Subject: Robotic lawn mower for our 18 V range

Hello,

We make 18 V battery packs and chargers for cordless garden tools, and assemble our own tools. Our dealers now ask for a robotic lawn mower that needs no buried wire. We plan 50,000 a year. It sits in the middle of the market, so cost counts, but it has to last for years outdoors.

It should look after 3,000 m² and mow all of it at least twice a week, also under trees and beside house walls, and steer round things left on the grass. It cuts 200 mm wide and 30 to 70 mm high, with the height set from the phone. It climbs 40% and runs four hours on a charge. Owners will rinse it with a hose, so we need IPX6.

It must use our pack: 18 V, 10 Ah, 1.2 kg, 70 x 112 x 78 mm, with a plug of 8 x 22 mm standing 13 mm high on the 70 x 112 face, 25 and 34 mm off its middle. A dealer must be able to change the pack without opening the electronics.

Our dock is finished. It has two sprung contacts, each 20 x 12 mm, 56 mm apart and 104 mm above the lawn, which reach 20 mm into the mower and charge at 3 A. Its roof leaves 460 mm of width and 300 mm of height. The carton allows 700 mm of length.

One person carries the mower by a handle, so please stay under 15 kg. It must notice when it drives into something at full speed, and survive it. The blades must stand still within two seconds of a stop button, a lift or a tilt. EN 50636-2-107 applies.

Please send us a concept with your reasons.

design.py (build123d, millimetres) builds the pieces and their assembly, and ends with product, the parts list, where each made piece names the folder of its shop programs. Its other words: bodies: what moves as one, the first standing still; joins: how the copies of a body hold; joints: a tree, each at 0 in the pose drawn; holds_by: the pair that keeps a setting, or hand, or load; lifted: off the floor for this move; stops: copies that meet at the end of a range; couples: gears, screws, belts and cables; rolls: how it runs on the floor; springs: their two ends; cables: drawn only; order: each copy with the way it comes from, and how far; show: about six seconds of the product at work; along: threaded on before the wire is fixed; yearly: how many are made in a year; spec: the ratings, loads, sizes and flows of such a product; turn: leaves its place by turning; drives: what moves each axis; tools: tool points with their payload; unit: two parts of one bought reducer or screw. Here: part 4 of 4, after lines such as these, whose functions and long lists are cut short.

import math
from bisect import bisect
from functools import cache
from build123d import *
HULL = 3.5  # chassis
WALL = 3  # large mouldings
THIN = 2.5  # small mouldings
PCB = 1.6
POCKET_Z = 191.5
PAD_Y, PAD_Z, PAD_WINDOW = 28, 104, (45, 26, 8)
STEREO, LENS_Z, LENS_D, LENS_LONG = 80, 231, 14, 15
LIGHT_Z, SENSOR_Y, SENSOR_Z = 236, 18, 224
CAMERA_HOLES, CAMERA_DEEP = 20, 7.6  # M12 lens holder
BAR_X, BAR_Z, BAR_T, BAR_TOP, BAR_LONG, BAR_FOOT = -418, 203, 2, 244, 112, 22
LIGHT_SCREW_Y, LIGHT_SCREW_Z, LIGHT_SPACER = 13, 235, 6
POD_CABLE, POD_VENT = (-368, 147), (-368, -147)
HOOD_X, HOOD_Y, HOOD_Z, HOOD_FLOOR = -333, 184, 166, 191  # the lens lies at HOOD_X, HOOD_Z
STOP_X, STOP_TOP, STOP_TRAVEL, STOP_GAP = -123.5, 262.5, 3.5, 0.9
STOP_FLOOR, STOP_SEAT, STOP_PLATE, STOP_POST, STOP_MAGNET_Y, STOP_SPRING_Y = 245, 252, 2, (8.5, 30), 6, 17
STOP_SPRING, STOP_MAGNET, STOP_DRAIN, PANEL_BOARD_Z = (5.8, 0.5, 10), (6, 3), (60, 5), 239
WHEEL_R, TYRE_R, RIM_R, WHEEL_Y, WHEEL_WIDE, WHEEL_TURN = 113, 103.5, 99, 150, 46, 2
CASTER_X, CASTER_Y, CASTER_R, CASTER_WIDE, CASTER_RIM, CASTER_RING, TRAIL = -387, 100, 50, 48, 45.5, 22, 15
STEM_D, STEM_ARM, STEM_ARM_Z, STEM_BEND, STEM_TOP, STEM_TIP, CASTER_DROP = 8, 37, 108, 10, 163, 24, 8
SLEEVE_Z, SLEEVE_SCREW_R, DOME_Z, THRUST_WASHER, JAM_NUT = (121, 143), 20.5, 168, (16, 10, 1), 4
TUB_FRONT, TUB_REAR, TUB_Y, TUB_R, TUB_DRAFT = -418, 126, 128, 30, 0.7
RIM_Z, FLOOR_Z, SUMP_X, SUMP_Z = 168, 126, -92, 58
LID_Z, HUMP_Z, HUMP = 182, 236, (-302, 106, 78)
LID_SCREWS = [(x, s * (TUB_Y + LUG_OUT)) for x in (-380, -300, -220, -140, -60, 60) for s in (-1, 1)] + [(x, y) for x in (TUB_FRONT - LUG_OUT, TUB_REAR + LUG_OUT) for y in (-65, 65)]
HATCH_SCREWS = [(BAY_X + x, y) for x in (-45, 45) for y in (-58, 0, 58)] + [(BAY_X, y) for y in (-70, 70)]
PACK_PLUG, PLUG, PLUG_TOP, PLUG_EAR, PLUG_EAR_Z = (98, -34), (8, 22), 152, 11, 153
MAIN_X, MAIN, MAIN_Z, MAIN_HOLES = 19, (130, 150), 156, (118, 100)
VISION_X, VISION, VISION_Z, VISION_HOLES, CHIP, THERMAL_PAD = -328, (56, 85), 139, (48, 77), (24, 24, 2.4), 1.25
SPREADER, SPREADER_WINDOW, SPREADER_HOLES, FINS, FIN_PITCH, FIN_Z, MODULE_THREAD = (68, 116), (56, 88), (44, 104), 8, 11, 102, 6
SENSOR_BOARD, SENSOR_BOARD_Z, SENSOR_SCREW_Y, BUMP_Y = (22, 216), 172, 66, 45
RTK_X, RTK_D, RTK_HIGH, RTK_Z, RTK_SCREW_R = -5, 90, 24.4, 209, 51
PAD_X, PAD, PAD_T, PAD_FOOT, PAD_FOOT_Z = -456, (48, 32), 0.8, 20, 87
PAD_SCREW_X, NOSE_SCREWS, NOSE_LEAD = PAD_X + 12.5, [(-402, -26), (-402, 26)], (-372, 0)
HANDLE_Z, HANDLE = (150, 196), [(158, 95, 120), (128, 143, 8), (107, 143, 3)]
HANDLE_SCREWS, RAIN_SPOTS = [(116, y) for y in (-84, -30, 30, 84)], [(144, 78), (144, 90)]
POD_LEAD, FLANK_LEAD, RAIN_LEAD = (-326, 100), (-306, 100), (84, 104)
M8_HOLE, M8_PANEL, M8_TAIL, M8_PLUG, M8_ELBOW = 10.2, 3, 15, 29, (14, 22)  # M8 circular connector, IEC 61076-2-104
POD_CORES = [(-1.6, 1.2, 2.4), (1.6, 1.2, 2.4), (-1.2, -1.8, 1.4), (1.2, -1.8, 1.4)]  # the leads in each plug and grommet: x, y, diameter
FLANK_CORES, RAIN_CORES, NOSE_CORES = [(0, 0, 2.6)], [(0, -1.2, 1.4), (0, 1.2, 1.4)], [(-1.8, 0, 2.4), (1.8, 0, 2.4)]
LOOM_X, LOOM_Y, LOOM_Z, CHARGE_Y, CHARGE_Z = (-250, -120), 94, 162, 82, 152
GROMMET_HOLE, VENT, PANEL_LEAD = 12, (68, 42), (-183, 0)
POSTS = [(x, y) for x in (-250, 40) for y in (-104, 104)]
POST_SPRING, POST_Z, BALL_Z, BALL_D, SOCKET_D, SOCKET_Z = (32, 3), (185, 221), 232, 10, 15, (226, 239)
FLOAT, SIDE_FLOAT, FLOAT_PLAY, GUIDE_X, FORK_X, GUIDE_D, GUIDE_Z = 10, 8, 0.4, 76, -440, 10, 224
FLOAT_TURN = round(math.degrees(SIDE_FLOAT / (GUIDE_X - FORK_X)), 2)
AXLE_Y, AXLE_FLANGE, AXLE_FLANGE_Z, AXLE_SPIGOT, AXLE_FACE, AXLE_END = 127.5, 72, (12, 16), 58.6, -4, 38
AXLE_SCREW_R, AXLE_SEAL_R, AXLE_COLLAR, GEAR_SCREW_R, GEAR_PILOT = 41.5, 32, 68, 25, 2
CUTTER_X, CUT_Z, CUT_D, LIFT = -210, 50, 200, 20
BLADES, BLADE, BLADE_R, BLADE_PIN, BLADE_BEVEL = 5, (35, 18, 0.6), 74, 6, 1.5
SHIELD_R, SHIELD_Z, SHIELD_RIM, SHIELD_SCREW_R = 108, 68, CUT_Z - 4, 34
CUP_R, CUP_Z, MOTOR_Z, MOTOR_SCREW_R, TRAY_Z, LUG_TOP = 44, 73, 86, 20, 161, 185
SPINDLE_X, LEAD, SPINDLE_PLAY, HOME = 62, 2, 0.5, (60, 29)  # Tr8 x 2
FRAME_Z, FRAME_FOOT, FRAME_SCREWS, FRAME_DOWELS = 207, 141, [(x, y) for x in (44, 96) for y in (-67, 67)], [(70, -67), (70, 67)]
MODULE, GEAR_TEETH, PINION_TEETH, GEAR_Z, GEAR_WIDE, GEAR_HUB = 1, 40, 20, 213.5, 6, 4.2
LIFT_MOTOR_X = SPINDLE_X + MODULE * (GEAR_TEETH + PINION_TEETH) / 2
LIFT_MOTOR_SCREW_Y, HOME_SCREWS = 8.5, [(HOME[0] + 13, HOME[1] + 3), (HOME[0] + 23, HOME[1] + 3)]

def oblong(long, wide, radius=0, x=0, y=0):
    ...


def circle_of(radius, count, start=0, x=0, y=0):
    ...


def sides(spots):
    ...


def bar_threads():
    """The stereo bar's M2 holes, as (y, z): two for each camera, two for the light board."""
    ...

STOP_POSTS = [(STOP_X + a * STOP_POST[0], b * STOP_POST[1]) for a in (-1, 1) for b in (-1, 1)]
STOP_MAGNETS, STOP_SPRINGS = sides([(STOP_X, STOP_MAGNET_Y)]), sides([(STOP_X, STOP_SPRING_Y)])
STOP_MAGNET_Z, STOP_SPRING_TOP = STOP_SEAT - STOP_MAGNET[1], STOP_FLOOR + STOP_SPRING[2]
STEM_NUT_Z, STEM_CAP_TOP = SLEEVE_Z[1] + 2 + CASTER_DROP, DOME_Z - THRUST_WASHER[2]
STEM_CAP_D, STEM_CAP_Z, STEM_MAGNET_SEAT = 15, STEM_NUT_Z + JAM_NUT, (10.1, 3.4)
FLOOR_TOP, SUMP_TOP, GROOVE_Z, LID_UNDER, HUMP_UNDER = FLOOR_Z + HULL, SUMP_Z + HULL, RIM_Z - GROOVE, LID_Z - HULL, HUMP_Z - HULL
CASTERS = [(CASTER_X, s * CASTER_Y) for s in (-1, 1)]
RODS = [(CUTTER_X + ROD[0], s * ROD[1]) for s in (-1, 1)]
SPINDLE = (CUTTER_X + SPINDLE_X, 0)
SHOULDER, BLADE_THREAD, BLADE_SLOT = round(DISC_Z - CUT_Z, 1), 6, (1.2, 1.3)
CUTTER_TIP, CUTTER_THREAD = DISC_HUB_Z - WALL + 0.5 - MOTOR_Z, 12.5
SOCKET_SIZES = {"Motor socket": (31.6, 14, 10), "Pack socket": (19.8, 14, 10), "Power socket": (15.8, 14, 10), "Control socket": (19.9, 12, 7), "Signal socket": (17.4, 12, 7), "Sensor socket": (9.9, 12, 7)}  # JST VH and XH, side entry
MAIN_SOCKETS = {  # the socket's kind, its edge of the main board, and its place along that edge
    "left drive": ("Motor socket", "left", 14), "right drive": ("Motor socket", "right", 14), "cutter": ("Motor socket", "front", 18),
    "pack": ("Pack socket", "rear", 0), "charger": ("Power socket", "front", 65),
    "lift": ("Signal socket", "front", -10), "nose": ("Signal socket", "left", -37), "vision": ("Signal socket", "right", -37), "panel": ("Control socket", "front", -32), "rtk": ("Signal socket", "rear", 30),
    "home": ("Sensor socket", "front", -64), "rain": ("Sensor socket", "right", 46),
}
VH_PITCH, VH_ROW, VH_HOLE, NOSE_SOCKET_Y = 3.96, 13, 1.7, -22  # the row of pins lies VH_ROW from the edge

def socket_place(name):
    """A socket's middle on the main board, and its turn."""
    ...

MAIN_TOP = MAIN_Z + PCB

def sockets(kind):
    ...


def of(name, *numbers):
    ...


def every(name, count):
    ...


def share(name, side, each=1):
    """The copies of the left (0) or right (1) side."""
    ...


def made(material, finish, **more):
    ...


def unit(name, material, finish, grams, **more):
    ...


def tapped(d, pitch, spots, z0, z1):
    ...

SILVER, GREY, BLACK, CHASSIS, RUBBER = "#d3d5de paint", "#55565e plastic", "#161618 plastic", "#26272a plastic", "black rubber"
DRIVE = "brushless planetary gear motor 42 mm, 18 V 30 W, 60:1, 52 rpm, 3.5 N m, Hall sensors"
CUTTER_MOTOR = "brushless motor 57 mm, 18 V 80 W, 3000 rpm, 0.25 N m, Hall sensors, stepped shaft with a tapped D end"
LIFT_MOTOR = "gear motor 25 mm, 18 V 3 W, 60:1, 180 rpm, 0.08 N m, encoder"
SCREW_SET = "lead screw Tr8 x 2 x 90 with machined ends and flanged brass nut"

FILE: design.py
AXLE_BEARING, CASTER_BEARING = "sealed ball bearing 6001-2RS, 12 x 28 x 8", "sealed ball bearing 608-2RS, 8 x 22 x 7"
CAMERA = "camera module 1080p, M12 lens, potted to IP67, 5 V 0.6 W"
MADE = {
    "Top shell": made("ABS", SILVER), "Skirt": made("ASA", GREY), "Visor": made("ASA", "#5b5c63 plastic"), "Pod": made("PC-ABS", BLACK), "Window tape": made("foam", BLACK), "Camera hood": made("PC-ABS", BLACK),
    "Stereo bar": made("aluminium 5052-H32", "aluminium", threads=[{"male": False, "d": 2, "pitch": 0.4, "from": [BAR_X, y, z], "to": [BAR_X - BAR_T, y, z]} for y, z in bar_threads()]),
    "Panel housing": made("PC-ABS", BLACK), "Display lens": made("PC", "clear"), "Keypad": made("silicone", "#2c2c30 plastic"), "Panel gasket": made("foam", RUBBER),
    "Stop cap": made("ASA", "#e3141c plastic"), "Stop slider": made("ABS", BLACK), "Stop spring": made("stainless steel 304", "steel"),
    "Tub": made("ABS", CHASSIS), "Lid": made("ABS", BLACK), "Lid seal": made("silicone", "#e8e8e4 plastic"), "Handle": made("ASA", "#3a3b40 plastic"), "Rain electrode": made("stainless steel 304", "steel"),
    "Hatch": made("ABS", CHASSIS), "Hatch gasket": made("foam", RUBBER), "Pack pad": made("foam", "dark grey plastic"),
    "Pad carrier": made("PC-ABS V0", BLACK), "Charging pad": made("brass C260", "#b9b9b6 nickel"), "Bump buffer": made("rubber EPDM", RUBBER),
    "Heat spreader": made("aluminium A380", "aluminium", threads=tapped(3, 0.5, [spot[:2] for spot in oblong(*VISION_HOLES)], VISION_Z, VISION_Z - MODULE_THREAD)), "Spreader gasket": made("foam", RUBBER),
    "Main board": made("FR4", "green plastic"), "Nose board": made("FR4", "green plastic"), "Panel board": made("FR4", "black plastic"), "Light board": made("FR4", "black plastic"),
    "Axle housing": made("aluminium A380", "aluminium", threads=tapped(4, 0.7, circle_of(GEAR_SCREW_R, 4), AXLE_FACE, AXLE_FACE + 8)),
    "Wheel shaft": made("stainless steel 303", "steel"), "Wheel hub": made("sintered stainless steel", "steel"), "Wheel": made("PP-GF30", BLACK), "Tread": made("TPE", RUBBER), "Trim ring": made("ASA", "#d3d5de plastic"), "Hub cap": made("ASA", BLACK),
    "Caster sleeve": made("PA6-GF30", BLACK), "Caster stem": made("stainless steel 304", "steel"), "Stem cap": made("brass C360", "brass", threads=tapped(8, 1.25, [(0, 0)], STEM_CAP_Z, STEM_CAP_TOP - STEM_MAGNET_SEAT[1])),
    "Caster half": made("PP", BLACK), "Caster tyre": made("TPE", RUBBER),
    "Guide rod": made("hardened shaft steel", "steel"), "Lift frame": made("PA6-GF30", BLACK), "Lift pinion": made("PA6", "#e6e0c8 plastic"), "Lift gear": made("acetal (POM)", "white plastic"),
    "Cup": made("PA6-GF30", BLACK), "Bellows": made("rubber EPDM", RUBBER), "Clamp ring": made("PA6-GF30", BLACK), "Blade shield": made("PP", BLACK),
    "Disc hub": made("aluminium A380", "aluminium"), "Disc": made("PA6-GF30", BLACK), "Blade": made("stainless steel 420", "steel"),
    "Blade screw": made("bolt steel 23MnB4", "zinc steel", threads=[{"male": True, "d": 4, "pitch": 0.7, "from": [0, 0, SHOULDER + 1], "to": [0, 0, SHOULDER + BLADE_THREAD]}]),
    "Post spring": made("stainless steel 304", "steel"), "Post boot": made("rubber EPDM", RUBBER), "Ball head": made("acetal (POM)", "white plastic"), "Post socket": made("rubber EPDM", RUBBER),
}

# Every metric screw, the blade screws and the stem caps carry a thread-locking patch
STANDARD = {
    "TAPPING 4.2x16": ["Lid screw", "Hatch screw", "Clamp screw", "Shield screw", "Skirt screw", "Pod screw", "Visor screw", "Axle screw", "Limit screw"],
    "TAPPING 4.2x13": ["Handle screw", "Carrier screw", "Sleeve screw", "Frame screw", "Hood screw", "Spreader screw"],
    "TAPPING 2.9x16": ["Panel screw"], "TAPPING 2.9x13": ["Caster screw"], "TAPPING 2.9x6.5": ["Stop screw"], "TAPPING 2.2x13": ["Flank screw"],
    "TAPPING 2.9x9.5": ["Pad screw", "Bay screw", "Ring screw", "Board screw", "RTK screw", "Nut screw", "Sensor screw", "Bar screw"],
    "ISO7045 M4x8": ["Disc screw"], "ISO7045 M4x12": ["Hub screw"], "ISO7045 M4x20": ["Cutter screw"], "ISO7045 M3x6": ["Lift motor screw", "Module screw"], "ISO7045 M2x10": ["Camera screw", "Light screw"],
    "ISO4762 M4x10": ["Gearmotor screw"], "ISO7040 M8": ["Wheel nut", "Caster nut"], "ISO4035 M8": ["Stem nut"], "ISO7089 M8": ["Wheel washer"], "INSERT M4x6": ["Blade insert"],
    "ORING 62x2": ["Axle O-ring"], "NYLON M4": ["Sealing washer"], "DIN137 M3": ["Pad washer"],
    "MAGNET 6x3": ["Stop magnet"], "MAGNET 8x3": ["Home magnet", "Bump magnet"], "MAGNET 10x3": ["Stem magnet"],
}
UNITS = {
    "Drive motor": unit(DRIVE, "steel", "zinc steel", 810), "Drive output": unit(DRIVE, "steel", "steel", 8),
    "Cutter motor": unit(CUTTER_MOTOR, "steel", "blackened steel", 620, threads=tapped(4, 0.7, circle_of(MOTOR_SCREW_R, 4, 45), 0, 7)),
    "Cutter shaft": unit(CUTTER_MOTOR, "steel", "steel", 43, threads=tapped(4, 0.7, [(0, 0)], CUTTER_TIP, CUTTER_TIP + CUTTER_THREAD)),
    "Lift motor": unit(LIFT_MOTOR, "steel", "zinc steel", 100, threads=tapped(3, 0.5, sides([(0, LIFT_MOTOR_SCREW_Y)]), 0, -5)), "Lift output": unit(LIFT_MOTOR, "steel", "steel", 1.7),
    "Lead screw": unit(SCREW_SET, "stainless steel", "steel", 27), "Lead nut": unit(SCREW_SET, "brass", "brass", 13),
    "Pack": unit("lithium-ion pack 5S4P 18650, 18 V 10 Ah, with protection board, thermistor and 15 A fuse", "ABS", "#1f62c9 plastic", 1200),
    "Vision module": unit("eight-core vision computer module with Wi-Fi and Bluetooth, 18 V 8 W", "FR4", "green plastic", 55),
    "RTK unit": unit("GNSS antenna with RTK receiver and 868 MHz radio, 90 x 24.4, 5 V 1 W", "ASA", "#dcdcd8 plastic", 150),
    "Radio antenna": unit("self-adhesive 2.4 GHz antenna 44 x 16", "FR4", "black plastic", 3), "Thermal pad": unit("thermal pad 24 x 24 x 1.25, 5 W/mK", "silicone", "#8fa7c4 plastic", 2),
    "Camera": unit(CAMERA, "ABS", "black plastic", 14), "Camera lens": unit(CAMERA, "glass", "#35507e plastic", 0.05),
    "Window": unit("toughened cover glass 118 x 29 x 1.1", "glass", "clear", 9.4), "Display": unit("LED display, four digits 0.56 inch, 10 mA a segment", "ABS", "#3a3b40 plastic", 8),
    "Fill light": unit("LED 5050 warm white, 60 mA", "ABS", "#d9a066 plastic", 0.2), "Light sensor": unit("ambient light phototransistor 5 x 5, 5 V", "ABS", "#77787c plastic", 0.1),
    "Home sensor": unit("Hall switch, flange mount, 5 V", "ABS", "black plastic", 5), "Vent membrane": unit("self-adhesive acoustic vent membrane 14, IP67, on a polyester ring", "PET", "white plastic", 0.1),
    "Motor socket": unit("JST VH 8-way socket and plug, 10 A", "PA6", "white plastic", 6), "Power socket": unit("JST VH 4-way socket and plug, 10 A", "PA6", "white plastic", 3),
    "Pack socket": unit("JST VH 5-way socket and plug, 10 A a pin", "PA6", "white plastic", 4), "Bay socket": unit("blind-mate battery socket, 5 blades, 20 A, flange mount", "PA6", "black plastic", 9),
    **{f"{name} socket": unit("sealed panel socket M8 A, 8 pins, front mount, 30 V 1.5 A, IP67", "brass", "nickel", 6.3, threads=[{"male": True, "d": 10, "pitch": 0.75, "from": [0, 0, 3 - M8_TAIL], "to": [0, 0, 0]}, *tapped(8, 1, [(0, 0)], -4, 3)]) for name in ("Lid", "Floor")},
    "Socket nut": unit("panel nut M10 x 0.75", "brass", "nickel", 1, threads=tapped(10, 0.75, [(0, 0)], -2.5, 0)),
    **{f"{name} plug": unit(f"moulded cable plug M8 A, 8 pins, {form}, 30 V 1.5 A, IP67", "PA6", "black plastic", 5, threads=[{"male": True, "d": 8, "pitch": 1, "from": [0, 0, -3.5], "to": [0, 0, 3]}]) for name, form in (("Rain", "straight"), ("Camera", "angled"))},
    **{f"{name} retainer": unit(f"push-on retaining clip for a shaft of {d}, 11.5 across", "spring steel", "blackened steel", 0.2) for name, d in (("Gear", 5), ("Pinion", 4))},
    "Signal socket": unit("JST XH 6-way socket and plug, 3 A", "PA6", "white plastic", 1.5), "Sensor socket": unit("JST XH 3-way socket and plug, 3 A", "PA6", "white plastic", 0.8),
    "Nose socket": unit("JST XH 6-way socket and plug, 3 A", "PA6", "white plastic", 1.5), "Panel socket": unit("JST XH 7-way upright socket and plug, 3 A", "PA6", "white plastic", 1.7),
    "Control socket": unit("JST XH 7-way socket and plug, 3 A", "PA6", "white plastic", 1.7),
    "Ring terminal": unit("ring terminal M3, 1.5 mm2", "copper", "tin", 0.8), "Light spacer": unit("nylon spacer 4 x 2.2 x 6", "PA6", "black plastic", 0.1),
    "Limit washer": unit("mudguard washer 4.3 x 24 x 1.25, stainless", "stainless steel", "steel", 4.3), "Hub washer": unit("large washer ISO 7093 M4, stainless", "stainless steel", "steel", 0.8),
    **{f"{name} washer": unit("large washer ISO 7093 M3, stainless", "stainless steel", "steel", 0.3) for name in ("Stop", "Nut")},
    "Thrust washer": unit("shim ring DIN 988 10 x 16 x 1, stainless A4, non-magnetic", "stainless steel", "steel", 1), "Bearing spring": unit("wave spring washer for a 6001 bearing, 27.5 x 21 x 0.3, 2.5 high when free", "spring steel", "steel", 0.6),
    **{f"{name} grommet": unit(f"push-in sealing grommet for a 12 mm hole, {wall} mm panel, leads {leads}", "rubber EPDM", RUBBER, 1, flexible=True) for name, wall, leads in (("Pod", THIN, "2 x 2.4 and 2 x 1.4"), ("Nose", HULL, "2 x 2.4"))},
    "Bar grommet": unit("push-in grommet for a 7 mm hole, 2 mm panel", "rubber EPDM", RUBBER, 0.3, flexible=True),
    "Caster spacer": unit("spacer sleeve 12 x 8.2 x 12", "stainless steel", "steel", 5.7), "Caster collar": unit("spacer sleeve 12 x 8.2 x 15", "stainless steel", "steel", 7.1),
    "Axle bearing outer": unit(AXLE_BEARING, "steel", "steel", 15), "Axle bearing inner": unit(AXLE_BEARING, "steel", "steel", 7), "Caster bearing outer": unit(CASTER_BEARING, "steel", "steel", 8), "Caster bearing inner": unit(CASTER_BEARING, "steel", "steel", 4),
    "Axle seal": unit("rotary shaft seal 12 x 22 x 7, type A, nbr", "rubber", RUBBER, 4.1), "Cutter seal": unit("rotary shaft seal 10 x 22 x 7, type A, nbr", "rubber", RUBBER, 4.6),
    **{name: unit("flanged sintered bush 8 x 12 x 8, flange 16 x 2, knurled outside", "sintered bronze SINT-A50, oil-soaked", "bronze, brass-coloured", 4.5) for name in ("Stem bush", "Cup bush")},
    "Spindle bush": unit("flanged sintered bush 5 x 9 x 5, flange 13 x 2, knurled outside", "sintered bronze SINT-A50, oil-soaked", "bronze, brass-coloured", 2.4),
}
SIDES = {0: "left", 1: "right"}
FROM_ABOVE, FROM_BELOW, FROM_FRONT, FROM_BEHIND = [0, 0, 1], [0, 0, -1], [-1, 0, 0], [1, 0, 0]


def put(copies, way=None, travel=30):
    copies = [copies] if isinstance(copies, str) else copies
    return {"put": copies, "from": way, "travel": travel} if way else {"put": copies}


def group(name, *steps):
    return {"group": name, "steps": list(steps)}


def drive_steps(k):
    out, inward, one, side = [0, 2 * k - 1, 0], [0, 1 - 2 * k, 0], lambda name: share(name, k), SIDES[k]
    near, far = ([f"Axle bearing {ring}-{2 * k + n}" for ring in ("outer", "inner")] for n in (1, 2))
    return [
        group(f"{side} shaft", put(one("Wheel shaft")), put(near, inward, 12), put(far, out, 52)),
        group(f"{side} drive", put(one("Axle housing")), put(f"@{side} shaft", inward, 80), put(one("Axle seal"), out, 45), put(one("Bearing spring"), inward, 10), put(one("Drive motor") + one("Drive output"), inward, 15), put(share("Gearmotor screw", k, 4), inward, 115), put(one("Axle O-ring"), inward, 130)),
        put(f"@{side} drive", out, 130), put(share("Axle screw", k, 4), out, 20),
    ]


def wheel_steps(k):
    out, inward, one, side = [0, 2 * k - 1, 0], [0, 1 - 2 * k, 0], lambda name: share(name, k), SIDES[k]
    return [
        group(f"{side} wheel", put(one("Wheel hub")), put(one("Wheel"), out, 70), {"put": one("Tread"), "in_place": "poured"}, put(one("Trim ring"), out, 12), put(share("Ring screw", k, 4), inward, 50)),  # the wheel is injected over its hub, and the tread over the wheel
        put(f"@{side} wheel", out, 70), put(one("Wheel washer"), out, 20), put(one("Wheel nut"), out, 20), put(one("Hub cap"), out, 30),
    ]


def caster_steps(k):
    free, bent, one, side = [0, -1, 0], [0, 1, 0], lambda name: share(name, k), SIDES[k]
    halves, bushes, screws = share("Caster half", k, 2), share("Stem bush", k, 2), share("Caster screw", k, 4)
    bearing = lambda n: [f"Caster bearing {ring}-{2 * k + n}" for ring in ("outer", "inner")]
    return [
        group(f"{side} swivel", put(one("Caster sleeve")), put(bushes[0], FROM_BELOW, 12), put(bushes[1], FROM_ABOVE, 12), put(one("Caster stem"), FROM_BELOW, 50), put(one("Stem nut"), FROM_ABOVE, 15), put(one("Stem cap"), FROM_ABOVE, 15), put(one("Stem magnet"), FROM_ABOVE, 8)),
        put(one("Thrust washer"), FROM_BELOW, 60), put(f"@{side} swivel", FROM_BELOW, 60), put(share("Sleeve screw", k, 3), FROM_BELOW, 14),
        group(f"{side} roller", put(halves[0]), put(one("Caster tyre"), bent, 45), put(halves[1], bent, 30), put(screws[:2], free, 40), put(screws[2:], bent, 40), put(bearing(1), free, 25), put(one("Caster spacer"), bent, 35), put(bearing(2), bent, 25)),
        put(one("Caster collar"), free, 55), put(f"@{side} roller", free, 52), put(one("Caster nut"), free, 15),
    ]


def hood_steps(k):
    inward = [0, 1 - 2 * k, 0]
    return [group(f"{SIDES[k]} hood", put(share("Camera hood", k)), put([f"Camera-{k + 3}", f"Camera lens-{k + 3}"], inward, 25), put(share("Flank screw", k, 2), inward, 20))]


def lead(d, colour, *stations):
    """A cable through stations (place, direction), on the frame unless a body is named first."""
    return {"d": d, "finish": colour, "through": [[*(s[:1] if s[2:] else ["frame"]), list(s[-2]), list(s[-1])] for s in stations]}


def plug(name):
    """Where a lead leaves its plug on the main board."""
    (x, y), turn = socket_place(name)
    way, (_, wide, high) = (-round(math.sin(math.radians(turn))), round(math.cos(math.radians(turn))), 0), SOCKET_SIZES[MAIN_SOCKETS[name][0]]
    return (MAIN_X + x + way[0] * wide / 2, y + way[1] * wide / 2, MAIN_TOP + high / 2), way


def vision_plug(x, s):
    return (VISION_X + x, s * VISION[1] / 2, VISION_Z + PCB + 1.5), (0, s, 0)


def through(grommet, core, heights, way=1):
    """The stations of one lead straight through its grommet."""
    return [((grommet[0] + core[0], grommet[1] + core[1], z), (0, 0, way)) for z in heights]


def inner_lead(x, socket, core):
    """From the vision module to the tail of a socket in the floor."""
    s = math.copysign(1, socket[1])
    return lead(core[2], RUBBER, vision_plug(x, s), ((socket[0] + core[0], s * 86 + core[1], 160), (0, s, 0)), *through(socket, core, [FLOOR_Z + M8_TAIL], -1))


def elbow(socket, core):
    """Where a lead leaves its angled plug, toward the flank."""
    s = math.copysign(1, socket[1])
    return (socket[0] + core[0], socket[1] + s * M8_ELBOW[1], FLOOR_Z - M8_ELBOW[0] - core[1]), (0, s, 0)


def pod_leads(x, core, *end):
    """From its plug under the floor, in a bow that takes the body's float, up through the pod's grommet."""
    u, v, d = core
    stations = [((-356 + u, 153 + v, 160), (-0.6, -0.3, 1)), *through(POD_CABLE, (u, -v), (POCKET_Z - 5, POCKET_Z + 6)), ((POD_CABLE[0] - 2 + u, 126, 216 - v), (0, -1, 0.3)), *end]
    return inner_lead(x, POD_LEAD, core), lead(d, RUBBER, elbow(POD_LEAD, core), ((-332 + u, 166 + v, 130), (-0.4, 0, 1)), *(("body", *station) for station in stations))


def flank_leads(s):
    socket, core = (FLANK_LEAD[0], s * FLANK_LEAD[1]), FLANK_CORES[0]
    bow = [((-300, s * 164, 124), (0, 0, 1)), ((-312, s * 148, 138), (-0.8, -s * 0.6, 0.3)), ("body", (-329, s * 146, 150), (-0.5, s * 0.5, 0.8))]
    return inner_lead(0, socket, core), lead(core[2], RUBBER, elbow(socket, core), *bow, ("body", (HOOD_X, s * FLANK_BACK, HOOD_Z - 6), (0, s, 0)))


def rain_leads(s, spot, core):
    """From an electrode through the handle's notch to the plug; and from the lid's socket, with a loop that lets the lid be raised, to the main board."""
    (x, y), (board_plug, _) = RAIN_LEAD, plug("rain")
    outside = [((*spot, HANDLE_Z[1] - 13), (0, 0, -1)), ((139, spot[1] + 6, 176), (-0.3, 1, 0)), ((129, y + s, 187), (-1, 0.1, 0.3)), ((104, y + s, 188), (-1, 0, 0)), ((96, y + s, 212), (0, 0, 1)), ((90, y + s, 219), (-1, 0, 0))]
    loop = [((x, y + s, 115), (0, 0, -1)), ((x - 10, y + s, 105), (-1, 0, 0)), ((x - 20, y + s, 115), (0, 0, 1)), ((x - 20 + s, y - 4, 150), (0, -0.3, 1)), ((board_plug[0] + s, *board_plug[1:]), (0, -1, 0))]
    return lead(core[2], "white plastic", *outside, *through(RAIN_LEAD, core, [LID_Z + M8_PLUG], -1)), lead(core[2], "white plastic", *through(RAIN_LEAD, core, [LID_Z - M8_TAIL], -1), *loop)


CAMERA_BACK = BAR_X + CAMERA_DEEP + 3
FLANK_BACK = HOOD_FLOOR + 0.5 - LENS_LONG - CAMERA_DEEP - 3

product = {
    "name": "Wire-free robotic lawn mower, 3,000 m2",
    "yearly": 50000,
    "pieces": {
        **{name: {"folder": name.lower().replace(" ", "_"), **words} for name, words in MADE.items()},
        **{name: {"bought": size} for size, names in STANDARD.items() for name in names},
        **UNITS,
    },
    "bodies": {
        "frame": ["Tub-1"],
        **{f"{side} wheel": [c for name, each in (("Wheel shaft", 1), ("Drive output", 1), ("Axle bearing inner", 2), ("Wheel hub", 1), ("Wheel", 1), ("Tread", 1), ("Trim ring", 1), ("Ring screw", 4), ("Wheel washer", 1), ("Wheel nut", 1), ("Hub cap", 1)) for c in share(name, k, each)] for k, side in SIDES.items()},
        **{f"{side} stem": [c for name, each in (("Caster stem", 1), ("Stem nut", 1), ("Stem cap", 1), ("Stem magnet", 1), ("Caster collar", 1), ("Caster spacer", 1), ("Caster bearing inner", 2), ("Caster nut", 1)) for c in share(name, k, each)] for k, side in SIDES.items()},
        **{f"{side} caster": [c for name, each in (("Caster half", 2), ("Caster tyre", 1), ("Caster screw", 4), ("Caster bearing outer", 2)) for c in share(name, k, each)] for k, side in SIDES.items()},
        "carrier": ["Cup-1", "Home magnet-1", "Cutter seal-1", "Cutter motor-1", "Blade shield-1", "Lead nut-1", *every("Cup bush", 2), *every("Cutter screw", 4), *every("Sealing washer", 4), *every("Shield screw", 4), *every("Nut washer", 2), *every("Nut screw", 2)],
        "disc": ["Cutter shaft-1", "Disc hub-1", "Hub washer-1", "Hub screw-1", "Disc-1", *every("Disc screw", 3), *every("Blade insert", BLADES), *every("Blade screw", BLADES)],
        **{f"blade {k}": [f"Blade-{k}"] for k in range(1, BLADES + 1)},
        "spindle": ["Lead screw-1", "Lift gear-1", "Gear retainer-1"],
        "pinion": ["Lift output-1", "Lift pinion-1", "Pinion retainer-1"],
        "stop": ["Stop slider-1", *every("Stop magnet", 2), "Stop cap-1"],
        "body": ["Top shell-1", "Skirt-1", "Pod-1", "Visor-1", "Window tape-1", "Window-1", "Stereo bar-1", "Light board-1", "Fill light-1", "Bar grommet-1", "Pod grommet-1", "Vent membrane-2"]
        + [c for name in ("Ball head", "Post socket", "Pod screw", "Visor screw", "Camera", "Camera lens", "Camera screw", "Flank screw", "Hood screw") for c in every(name, 4)]
        + [c for name in ("Bump magnet", "Limit washer", "Limit screw", "Bar screw", "Light spacer", "Light screw", "Light sensor", "Camera hood") for c in every(name, 2)] + every("Skirt screw", 8),
    },
    "joins": [
        *([f"Axle bearing inner-{n}", f"Wheel shaft-{(n + 1) // 2}", "press"] for n in range(1, 5)),
        *([f"Caster bearing outer-{n}", f"Caster half-{n}", "press"] for n in range(1, 5)),
        *([f"Stem bush-{n}", f"Caster sleeve-{(n + 1) // 2}", "press"] for n in range(1, 5)),
        *([f"Caster tyre-{(n + 1) // 2}", f"Caster half-{n}", "press"] for n in range(1, 5)),
        *([f"{a}-{n}", f"{b}-{n}", how] for n in (1, 2) for a, b, how in (("Axle seal", "Axle housing", "press"), ("Wheel", "Wheel hub", "overmould"), ("Tread", "Wheel", "overmould"), ("Hub cap", "Wheel", "snap"), ("Stem magnet", "Stem cap", "glue"))),
        *([c, "Cup-1", "press"] for c in [*every("Cup bush", 2), "Cutter seal-1"]), ["Home magnet-1", "Cup-1", "glue"],
        *([c, "Disc-1", "press"] for c in every("Blade insert", BLADES)),  # knurled, and melted in hot
        ["Spindle bush-1", "Tub-1", "press"], ["Spindle bush-2", "Lift frame-1", "press"], ["Lift gear-1", "Lead screw-1", "press"], ["Lift pinion-1", "Lift output-1", "press"],
        ["Gear retainer-1", "Lead screw-1", "clamp"], ["Pinion retainer-1", "Lift output-1", "clamp"],
        ["Pod grommet-1", "Pod-1", "snap"], ["Nose grommet-1", "Tub-1", "snap"], *([c, "Lid-1", "press"] for c in every("Bump buffer", 2)), *([c, "Tub-1", "glue"] for c in every("Thrust washer", 2)),
        ["Visor-1", "Pod-1", "glue"], ["Vent membrane-2", "Pod-1", "glue"],  # a bead of silicone all round the pod's rim seals it
        ["Vent membrane-1", "Lid-1", "glue"], ["Radio antenna-1", "Lid-1", "glue"], ["Pack pad-1", "Tub-1", "glue"],
        *([c, "Handle-1", "press"] for c in every("Rain electrode", 2)),
        *([c, "Main board-1", "solder"] for kind in SOCKET_SIZES for c in every(kind, len(sockets(kind)))),
        ["Nose socket-1", "Nose board-1", "solder"], ["Panel socket-1", "Panel board-1", "solder"], ["Display-1", "Panel board-1", "solder"],
        *([c, "Light board-1", "solder"] for c in ["Fill light-1", *every("Light sensor", 2)]),
        ["Display lens-1", "Panel housing-1", "glue"], ["Keypad-1", "Panel housing-1", "glue"], *([c, "Stop slider-1", "glue"] for c in every("Stop magnet", 2)), ["Stop cap-1", "Stop slider-1", "glue"], ["Window tape-1", "Pod-1", "glue"], ["Window-1", "Window tape-1", "glue"],
        *([c, "Top shell-1", "press"] for c in every("Post socket", 4)), *([c, "Top shell-1", "glue"] for c in every("Bump magnet", 2)),
        *([f"Camera lens-{n}", f"Camera-{n}", "glue"] for n in range(1, 5)),
        *([f"Ball head-{n}", f"Post socket-{n}", "snap"] for n in range(1, 5)),  # the ball still turns in its socket as the post leans
    ],
    "joints": [
        *({"name": f"{side} drive", "type": "hinge", "on": "frame", "moves": f"{side} wheel", "at": [0, (2 * k - 1) * (TUB_Y + 15), WHEEL_R], "axis": [0, -1, 0]} for k, side in SIDES.items()),
        {"name": "lift", "type": "slide", "on": "frame", "moves": "carrier", "at": [*RODS[0], (TRAY_Z + LUG_TOP) / 2], "axis": [0, 0, 1], "range": [-LIFT, LIFT]},
        {"name": "spindle", "type": "hinge", "on": "frame", "moves": "spindle", "at": [*SPINDLE, FRAME_Z], "axis": [0, 0, 1]},
        {"name": "pinion", "type": "hinge", "on": "frame", "moves": "pinion", "at": [CUTTER_X + LIFT_MOTOR_X, 0, FRAME_Z], "axis": [0, 0, 1]},
        {"name": "disc", "type": "hinge", "on": "carrier", "moves": "disc", "at": [CUTTER_X, 0, MOTOR_Z], "axis": [0, 0, -1]},
        *({"name": f"blade {k}", "type": "hinge", "on": "disc", "moves": f"blade {k}", "at": [*spot, CUT_Z + BLADE[2] / 2], "axis": [0, 0, 1]} for k, spot in enumerate(circle_of(BLADE_R, BLADES, 0, CUTTER_X), 1)),
        *({"name": f"{side} swivel", "type": "turn-slide", "on": "frame", "moves": f"{side} stem", "at": [*CASTERS[k], sum(SLEEVE_Z) / 2], "axis": [0, 0, 1], "range": {"slide": [-CASTER_DROP, 0], "turn": [-180, 180]}, "lifted": True, "holds_by": "load"} for k, side in SIDES.items()),  # it swivels without end
        *({"name": f"{side} caster", "type": "hinge", "on": f"{side} stem", "moves": f"{side} caster", "at": [CASTER_X + TRAIL, CASTERS[k][1], CASTER_R], "axis": [0, -1, 0]} for k, side in SIDES.items()),
        # The posts also let the body rock, by as much as the play at its two pins
        {"name": "float", "type": "turn-slide", "on": "frame", "moves": "body", "at": [GUIDE_X, 0, HUMP_Z - 6], "axis": [1, 0, 0], "about": [0, 0, 1], "range": {"slide": [-FLOAT, FLOAT], "turn": [-FLOAT_TURN, FLOAT_TURN]}},
        # Pressed at an edge, the button also rocks on its four posts
        {"name": "stop", "type": "slide", "on": "frame", "moves": "stop", "at": [*STOP_POSTS[0], STOP_SEAT - STOP_PLATE / 2], "axis": [0, 0, -1], "range": [0, STOP_TRAVEL]},
    ],
    "stops": [
        {"joint": "lift", "at": -LIFT, "between": ["Cup bush-1", "Tub-1"]}, {"joint": "lift", "at": LIFT, "between": ["Cup bush-2", "Lift frame-1"]},
        {"joint": "stop", "at": 0, "between": ["Stop slider-1", "Stop washer-1"]}, {"joint": "stop", "at": STOP_TRAVEL, "between": ["Stop slider-1", "Panel housing-1"]},
    ],
    "couples": [
        {"follows": "spindle", "drive": "lift", "ratio": -360 / LEAD, "between": ["Lead screw-1", "Lead nut-1"], "unit": True},
        {"follows": "pinion", "drive": "spindle", "ratio": -GEAR_TEETH / PINION_TEETH, "between": ["Lift pinion-1", "Lift gear-1"]},
    ],
    "drives": [
        *({"joint": f"{side} drive", "by": [f"Drive motor-{k + 1}", f"Drive output-{k + 1}"], "rated": 3.5, "peak": 7, "speed": 312} for k, side in SIDES.items()),
        {"joint": "lift", "by": ["Lift motor-1", "Lift output-1"], "rated": 50, "peak": 120, "speed": 3},
        {"joint": "disc", "by": ["Cutter motor-1", "Cutter shaft-1"], "rated": 0.25, "peak": 0.6, "speed": 18000},
    ],
    "tools": [{"on": "Disc-1", "at": [CUTTER_X, 0, CUT_Z], "payload_kg": 0}],
    "springs": [  # boots and bellows are seals that only follow the move, and carry nothing
        *({"copy": f"{name}-{n}", "from": ["frame", [*spot, POST_Z[0]]], "to": ["body", [*spot, POST_Z[1]]]} for name in ("Post spring", "Post boot") for n, spot in enumerate(POSTS, 1)),
        *({"copy": f"Stop spring-{n}", "from": ["frame", [*spot, STOP_FLOOR]], "to": ["stop", [*spot, STOP_SPRING_TOP]]} for n, spot in enumerate(STOP_SPRINGS, 1)),
        {"copy": "Bellows-1", "from": ["frame", [CUTTER_X, 0, FLOOR_Z]], "to": ["carrier", [CUTTER_X, 0, SHIELD_Z + THIN]]},
    ],
    "rolls": {"along": [-1, 0, 0], "wheels": [[f"{side} {kind}", f"{tyre}-{k + 1}"] for kind, tyre in (("drive", "Tread"), ("caster", "Caster tyre")) for k, side in SIDES.items()]},
    # Rails: the pack gives 18 V (21 V full), 10 A and 20 A for moments, through its bay socket and two pins for each pole to the main board.
    #   There the panel's power key closes a main switch of two MOSFETs, which the controller holds, and opens at the next press.
    #   The pack takes 3 A from the two pads through a fuse, a shunt, a switch and a diode; the dock's charger sets current and voltage,
    #   and the controller opens the switch when the pack is full, under 0 C or over 45 C.
    #   18 V feeds the four motor drivers and, through its own switch and fuse, the vision module (0.5 A); a step-down converter gives 5 V, 1.5 A
    #   to Hall sensors, RTK unit and panel; a regulator gives 3.3 V, 0.2 A to the controller. The vision module feeds cameras and fill light with 5 V.
    # Left and right drive (2.3 A, limited to 4.6 A) and cutter (4.5 A, limited to 11 A): a commutating driver, six MOSFETs of 40 V and 50 A
    #   and a shunt each, eight cores with the Hall signals.
    # Lift motor (0.3 A, limited to 0.4 A): an H bridge, six cores with its pulse counter. Home sensor: three cores to a controller input.
    # Nose board (two lift and two bump Hall sensors, read as voltages), RTK unit and vision module: one lead each to the controller.
    # Rain electrodes: through a sealed plug on the lid. Cameras and fill light: from the vision module through three sealed plugs
    #   under the floor, which are reached from below with the body on. All that hangs on the lid has slack to raise it by 100.
    # Stop button: two Hall sensors with window comparators on the panel board. When either goes low, it clears a latch on the main board
    #   that takes the enable from all drivers; these then short their motors, until the mower is started again.
    "cables": [
        lead(5, "red plastic", plug("pack"), ((PACK_PLUG[0] + 2, PACK_PLUG[1] + PLUG[1] / 2 + 3, PLUG_TOP + 5), (0, -1, 0))),
        *(lead(5, "yellow plastic", plug(f"{side} drive"), ((8, s * 106, 160), (-1, 0, -0.1)), ((-36, s * 104, 144), (-1, -s * 0.2, -0.6)), ((-62, s * 66, 120), (0, -s, -0.2)), ((-21, s * 33, WHEEL_R), (1, 0, 0))) for side, s in (("left", -1), ("right", 1))),
        lead(5, "blue plastic", plug("cutter"), ((-74, 44, 184), (-0.5, 0.6, 0.6)), ((-112, 66, 210), (-1, 0, 0.1)), ((-180, 66, 216), (-1, 0, 0)), ((-228, 40, 221), (-0.3, -1, 0)), ("carrier", (CUTTER_X - 18, 0, 172), (0, 0, -1)), ("carrier", (CUTTER_X - 18, 0, MOTOR_Z + 56), (0, 0, -1))),
        lead(4, "white plastic", plug("lift"), ((-92, 0, 152), (-1, 0, 0)), ((CUTTER_X + LIFT_MOTOR_X + 11, 0, 152), (-1, 0, 0))),
        lead(2, "white plastic", plug("home"), ((-70, -44, 176), (-0.2, 1, 0.6)), ((-78, 6, 200), (-0.3, 1, 0.5)), ((-100, 27, 215), (-1, 0.2, 0)), ((CUTTER_X + HOME_SCREWS[1][0] + 4, HOME[1] - 2, FRAME_Z + WALL + 1.3), (-1, 0, 0))),
        lead(4, "white plastic", plug("panel"), ((-74, -42, 178), (-0.5, -0.5, 1)), ((-112, -66, 210), (-1, 0, 0.3)), ((-232, -64, 214), (-1, 0, 0)), ((-250, -46, 214), (0, 1, 0)), ((-232, -28, 214), (1, 0.1, 0)), ((-196, -12, 213), (1, 0.9, 0)), ((*PANEL_LEAD, PANEL_BOARD_Z - 10), (0, 0, 1))),
        lead(4, "white plastic", plug("nose"), *(((x, -LOOM_Y, LOOM_Z), (-1, 0, 0)) for x in (-42, -262)), ((-326, -58, 166), (-1, 0.9, 0)), ((CASTER_X + SENSOR_BOARD[0] / 2, NOSE_SOCKET_Y, SENSOR_BOARD_Z - 3.5), (-1, 0, 0))),
        lead(4, "grey plastic", plug("vision"), *(((x, LOOM_Y, LOOM_Z), (-1, 0, 0)) for x in (-42, -262)), ((-312, 68, 146), (-0.3, -1, -0.2)), (vision_plug(12, 1)[0], (0, -1, 0))),
        lead(4, "grey plastic", plug("rtk"), ((98, 30, 176), (0, 0, 1)), ((83, 30, 191), (-1, 0, 0)), ((10, 30, 191), (-1, 0, 0)), ((-10, 10, 191), (0, -1, 0)), ((10, -10, 191), (1, 0, 0)), ((52, -22, 192), (1, 0, 0.1)), ((66, -11, 202), (0, 1, 0.8)), ((RTK_X + RTK_D / 2, 0, RTK_Z + 2), (-1, 0, 0))),
        lead(1.2, RUBBER, vision_plug(12, -1), ((-334, -66, 150), (-1, 0, 0.2)), ((-354, -46, 155), (0, 1, 0)), ((-332, -28, 159), (1, 0, 0.1)), ((-296, -44, 168), (1, -0.4, 0.5)), ((-268, -50, 200), (1, 0, 1.2)), ((-232, -42, 228), (0.5, 1, 0.3)), ((-228, -22, HUMP_UNDER - 1), (0, 1, 0))),
        *(lead(core[2], colour, ((PAD_SCREW_X + 17, s * PAD_Y, PAD_FOOT_Z - 1.8), (1, 0, 0)), ((-396, s * 12, 92), (1, -s * 0.5, 0.4)), *through(NOSE_LEAD, core, (118, 134)), ((-370 + s * 1.6, 30, 152), (0, 1, 0)), *(((x, CHARGE_Y - s * 1.4, CHARGE_Z), (1, 0, 0)) for x in (-336, -104)), ((MAIN_X - MAIN[0] / 2, MAIN_SOCKETS["charger"][2] - s * 3, MAIN_TOP + 5), (1, 0, 0))) for s, core, colour in zip((-1, 1), NOSE_CORES, ("red plastic", RUBBER))),
        *(part for s, spot, core in zip((-1, 1), RAIN_SPOTS, RAIN_CORES) for part in rain_leads(s, spot, core)),
        *pod_leads(-12, POD_CORES[0], ((-374, 76, 224), (-0.1, -1, 0)), ((CAMERA_BACK, STEREO / 2, LENS_Z - 6), (-1, 0, 0))),
        *pod_leads(-10, POD_CORES[1], ((-368, 70, 226), (0, -1, 0)), ((-372, -8, 228), (-0.1, -1, 0)), ((CAMERA_BACK, -STEREO / 2, LENS_Z - 6), (-1, 0, 0))),
        *(part for s, core in zip((-1, 1), POD_CORES[2:]) for part in pod_leads(-14 + s * 0.8, core, ((-372 + s, 70, 230), (0, -1, 0)), ((-380, 22, 230 + s), (-0.3, -1, 0)), ((-406, 0, SENSOR_Z + s * 0.8), (-1, 0, 0)), ((BAR_X - BAR_T - LIGHT_SPACER, 0, SENSOR_Z + s * 0.8), (-1, 0, 0)))),
        *flank_leads(-1), *flank_leads(1),
    ],
    "order": [
        put("Tub-1"), put("Spindle bush-1", FROM_ABOVE, 45), put(every("Guide rod", 2), FROM_ABOVE, 45), put("Nose grommet-1", FROM_ABOVE, 50),
        put("Bay socket-1", FROM_ABOVE), put(every("Bay screw", 2), FROM_ABOVE), put(every("Floor socket", 3), FROM_BELOW, 20), put(of("Socket nut", 2, 3, 4), FROM_ABOVE, 20),
        group("pads", put("Pad carrier-1"), put(every("Charging pad", 2), FROM_BELOW, 35), put(every("Ring terminal", 2), FROM_BELOW, 8), put(every("Pad washer", 2), FROM_BELOW, 8), put(every("Pad screw", 2), FROM_BELOW, 12)),
        put("@pads", FROM_BELOW, 80), put(every("Carrier screw", 2), FROM_BELOW, 80),
        group("cup", put("Cup-1"), put("Cup bush-1", FROM_BELOW, 12), put(["Cup bush-2", "Home magnet-1"], FROM_ABOVE, 12), put("Cutter seal-1", FROM_ABOVE, 112), put(["Cutter motor-1", "Cutter shaft-1"], FROM_ABOVE, 130), put(every("Sealing washer", 4), FROM_BELOW, 20), put(every("Cutter screw", 4), FROM_BELOW),
              put("Disc hub-1", FROM_BELOW, 20), put("Hub washer-1", FROM_BELOW, 8), put("Hub screw-1", FROM_BELOW, 15), put(["Lead nut-1", "Lead screw-1"], FROM_BELOW, 70), put(every("Nut washer", 2), FROM_BELOW, 8), put(every("Nut screw", 2), FROM_BELOW, 15)),
        put("@cup", FROM_ABOVE, 160),
        group("lift drive", put("Lift frame-1"), put("Spindle bush-2", FROM_BELOW, 72), put(["Lift motor-1", "Lift output-1"], FROM_BELOW, 80), put(every("Lift motor screw", 2), FROM_ABOVE, 15), put("Lift pinion-1", FROM_ABOVE, 12), put("Pinion retainer-1", FROM_ABOVE, 8), put("Home sensor-1", FROM_ABOVE, 12), put(every("Sensor screw", 2), FROM_ABOVE, 15)),
        put("@lift drive", FROM_ABOVE, 85), put(every("Frame screw", 4), FROM_ABOVE, 85), put("Lift gear-1", FROM_ABOVE, 12), put("Gear retainer-1", FROM_ABOVE, 8),
        put("Bellows-1", FROM_BELOW, 72), put("Clamp ring-1", FROM_BELOW, 72), put(every("Clamp screw", 6), FROM_BELOW, 75),
        *drive_steps(0), *drive_steps(1), *caster_steps(0), *caster_steps(1),
        group("main board", put("Main board-1"), put([c for kind in SOCKET_SIZES for c in every(kind, len(sockets(kind)))], FROM_ABOVE, 12)),
        group("nose board", put("Nose board-1"), put("Nose socket-1", FROM_BELOW, 12)),
        put("@main board", FROM_ABOVE), put("@nose board", FROM_ABOVE), put(every("Board screw", 6), FROM_ABOVE),
        put("Spreader gasket-1", FROM_ABOVE, 45), put("Heat spreader-1", FROM_ABOVE, 75), put(every("Spreader screw", 4), FROM_ABOVE, 55),
        put("Thermal pad-1", FROM_ABOVE, 40), put("Vision module-1", FROM_ABOVE, 40), put(every("Module screw", 4), FROM_ABOVE, 40),
        group("panel board", put("Panel board-1"), put("Display-1", FROM_ABOVE, 12), put("Panel socket-1", FROM_BELOW, 12)),
        group("stop slider", put("Stop slider-1"), put(every("Stop magnet", 2), FROM_BELOW, 8)),
        group("panel", put("Panel housing-1"), put("Display lens-1", FROM_ABOVE, 8), put("Keypad-1", FROM_BELOW, 25), put(every("Stop spring", 2), FROM_ABOVE, 15), put("@stop slider", FROM_ABOVE, 15), put(every("Stop washer", 4), FROM_ABOVE, 8), put(every("Stop screw", 4), FROM_ABOVE, 15), put("Stop cap-1", FROM_ABOVE, 12)),

        group("lid", put("Lid-1"), put(["Lid socket-1", "Vent membrane-1"], FROM_ABOVE, 20), put("Socket nut-1", FROM_BELOW, 20), put(every("Bump buffer", 2), FROM_FRONT, 15), put(["Radio antenna-1", "RTK unit-1"], FROM_BELOW, 70), put(every("RTK screw", 4), FROM_BELOW, 50),
              put("Panel gasket-1", FROM_ABOVE, 8), put("@panel board", FROM_ABOVE, 15), put("@panel", FROM_ABOVE, 25), put(every("Panel screw", 4), FROM_BELOW, 85)),
        put("Lid seal-1", FROM_ABOVE, 60), put("@lid", FROM_ABOVE, 60), put(every("Lid screw", len(LID_SCREWS)), FROM_ABOVE),
        group("handle", put("Handle-1"), put(every("Rain electrode", 2), FROM_ABOVE, 16)), put("@handle", FROM_ABOVE, 90), put(every("Handle screw", 4), FROM_ABOVE), put("Rain plug-1", FROM_ABOVE, 12),
        put("Pack pad-1", FROM_BELOW, 90), put("Pack-1", FROM_BELOW, 90), put("Hatch gasket-1", FROM_BELOW, 12), put("Hatch-1", FROM_BELOW, 12), put(every("Hatch screw", len(HATCH_SCREWS)), FROM_BELOW, 20),
        *wheel_steps(0), *wheel_steps(1),
        put(every("Post spring", 4), FROM_ABOVE, 12), put(every("Ball head", 4), FROM_ABOVE, 12), put(every("Post boot", 4), FROM_ABOVE, 60),
        group("light", put("Light board-1"), put(["Fill light-1", *every("Light sensor", 2)], FROM_FRONT, 8)),
        group("stereo", put("Stereo bar-1"), put("Bar grommet-1", FROM_BEHIND, 10), put(["Camera-1", "Camera lens-1"], FROM_BEHIND, 25), put(["Camera-2", "Camera lens-2"], FROM_BEHIND, 25), put(every("Camera screw", 4), FROM_BEHIND, 20), put(every("Light spacer", 2), FROM_FRONT, 12), put("@light", FROM_FRONT, 12), put(every("Light screw", 2), FROM_FRONT, 15)),
        group("pod", put("Pod-1"), put("Window tape-1", FROM_FRONT, 15), put("Window-1", FROM_FRONT, 15), put("Vent membrane-2", FROM_ABOVE, 40), put("Pod grommet-1", FROM_BELOW, 12), {"put": ["@stereo"], "path": [[6, 0, 0], [0, 0, 50]]}, put(every("Bar screw", 2), FROM_ABOVE, 55), put("Visor-1", FROM_ABOVE, 55), put(every("Visor screw", 4), FROM_BELOW, 50)),
        *hood_steps(0), *hood_steps(1),
        group("body", put("Top shell-1"), put(every("Post socket", 4) + every("Bump magnet", 2), FROM_BELOW, 120), put("@pod", FROM_ABOVE, 60), put(every("Pod screw", 4), FROM_BELOW, 85),
              put("@left hood", [0, -1, 0], 40), put("@right hood", [0, 1, 0], 40), put(every("Hood screw", 4), FROM_BELOW, 60), put("Skirt-1", FROM_BELOW, 70), put(every("Skirt screw", 8), FROM_BELOW, 150)),
        put("@body", FROM_ABOVE, 220), put(every("Limit washer", 2), FROM_BELOW, 170), put(every("Limit screw", 2), FROM_BELOW, 170),
        {"put": ["Camera plug-1"], "path": [[0, 0, -15], [20, 0, 0], [0, 0, -65]]}, put(of("Camera plug", 2, 3), FROM_BELOW, 80),
        put("Blade shield-1", FROM_BELOW, 75), put(every("Shield screw", 4), FROM_BELOW, 40),
        group("disc", put("Disc-1"), put(every("Blade insert", BLADES), FROM_BELOW, 8), put(every("Blade", BLADES), FROM_BELOW, 8), put(every("Blade screw", BLADES), FROM_BELOW, 12)),
        put("@disc", FROM_BELOW, 65), put(every("Disc screw", 3), FROM_BELOW, 20),
    ],
    "show": [
        {"move": {"lift": -LIFT, "disc": 360}, "seconds": 1.2},
        {"move": {"roll": 500, "disc": 2160, "lift": LIFT}, "seconds": 2.4, "steady": True},
        {"move": {"float.slide": FLOAT, "disc": 2520}, "seconds": 0.4},
        {"move": {"roll": 300, "float.slide": 0, "left swivel.turn": 180, "right swivel.turn": -180, "disc": 3240, "lift": 0}, "seconds": 1.6},
        {"move": {"stop": STOP_TRAVEL}, "seconds": 0.4},
    ],
    "spec": {
        "size": [630, 410, 270], "grams": 13000, "volts": 18, "watts": 45, "ip": 56, "run_hours": 4,
        "work": [{"drive": "stop", "by": "finger", "out": "stop", "travel": STOP_TRAVEL, "newtons": 0}],
        "loads": [*({"joint": f"{side} drive", "newton_metres": 7} for side in SIDES.values()), {"on": "Handle-1", "newtons": 130, "way": [0, 0, 1], "at": [150, 0, HANDLE_Z[1]]}],
    },
}
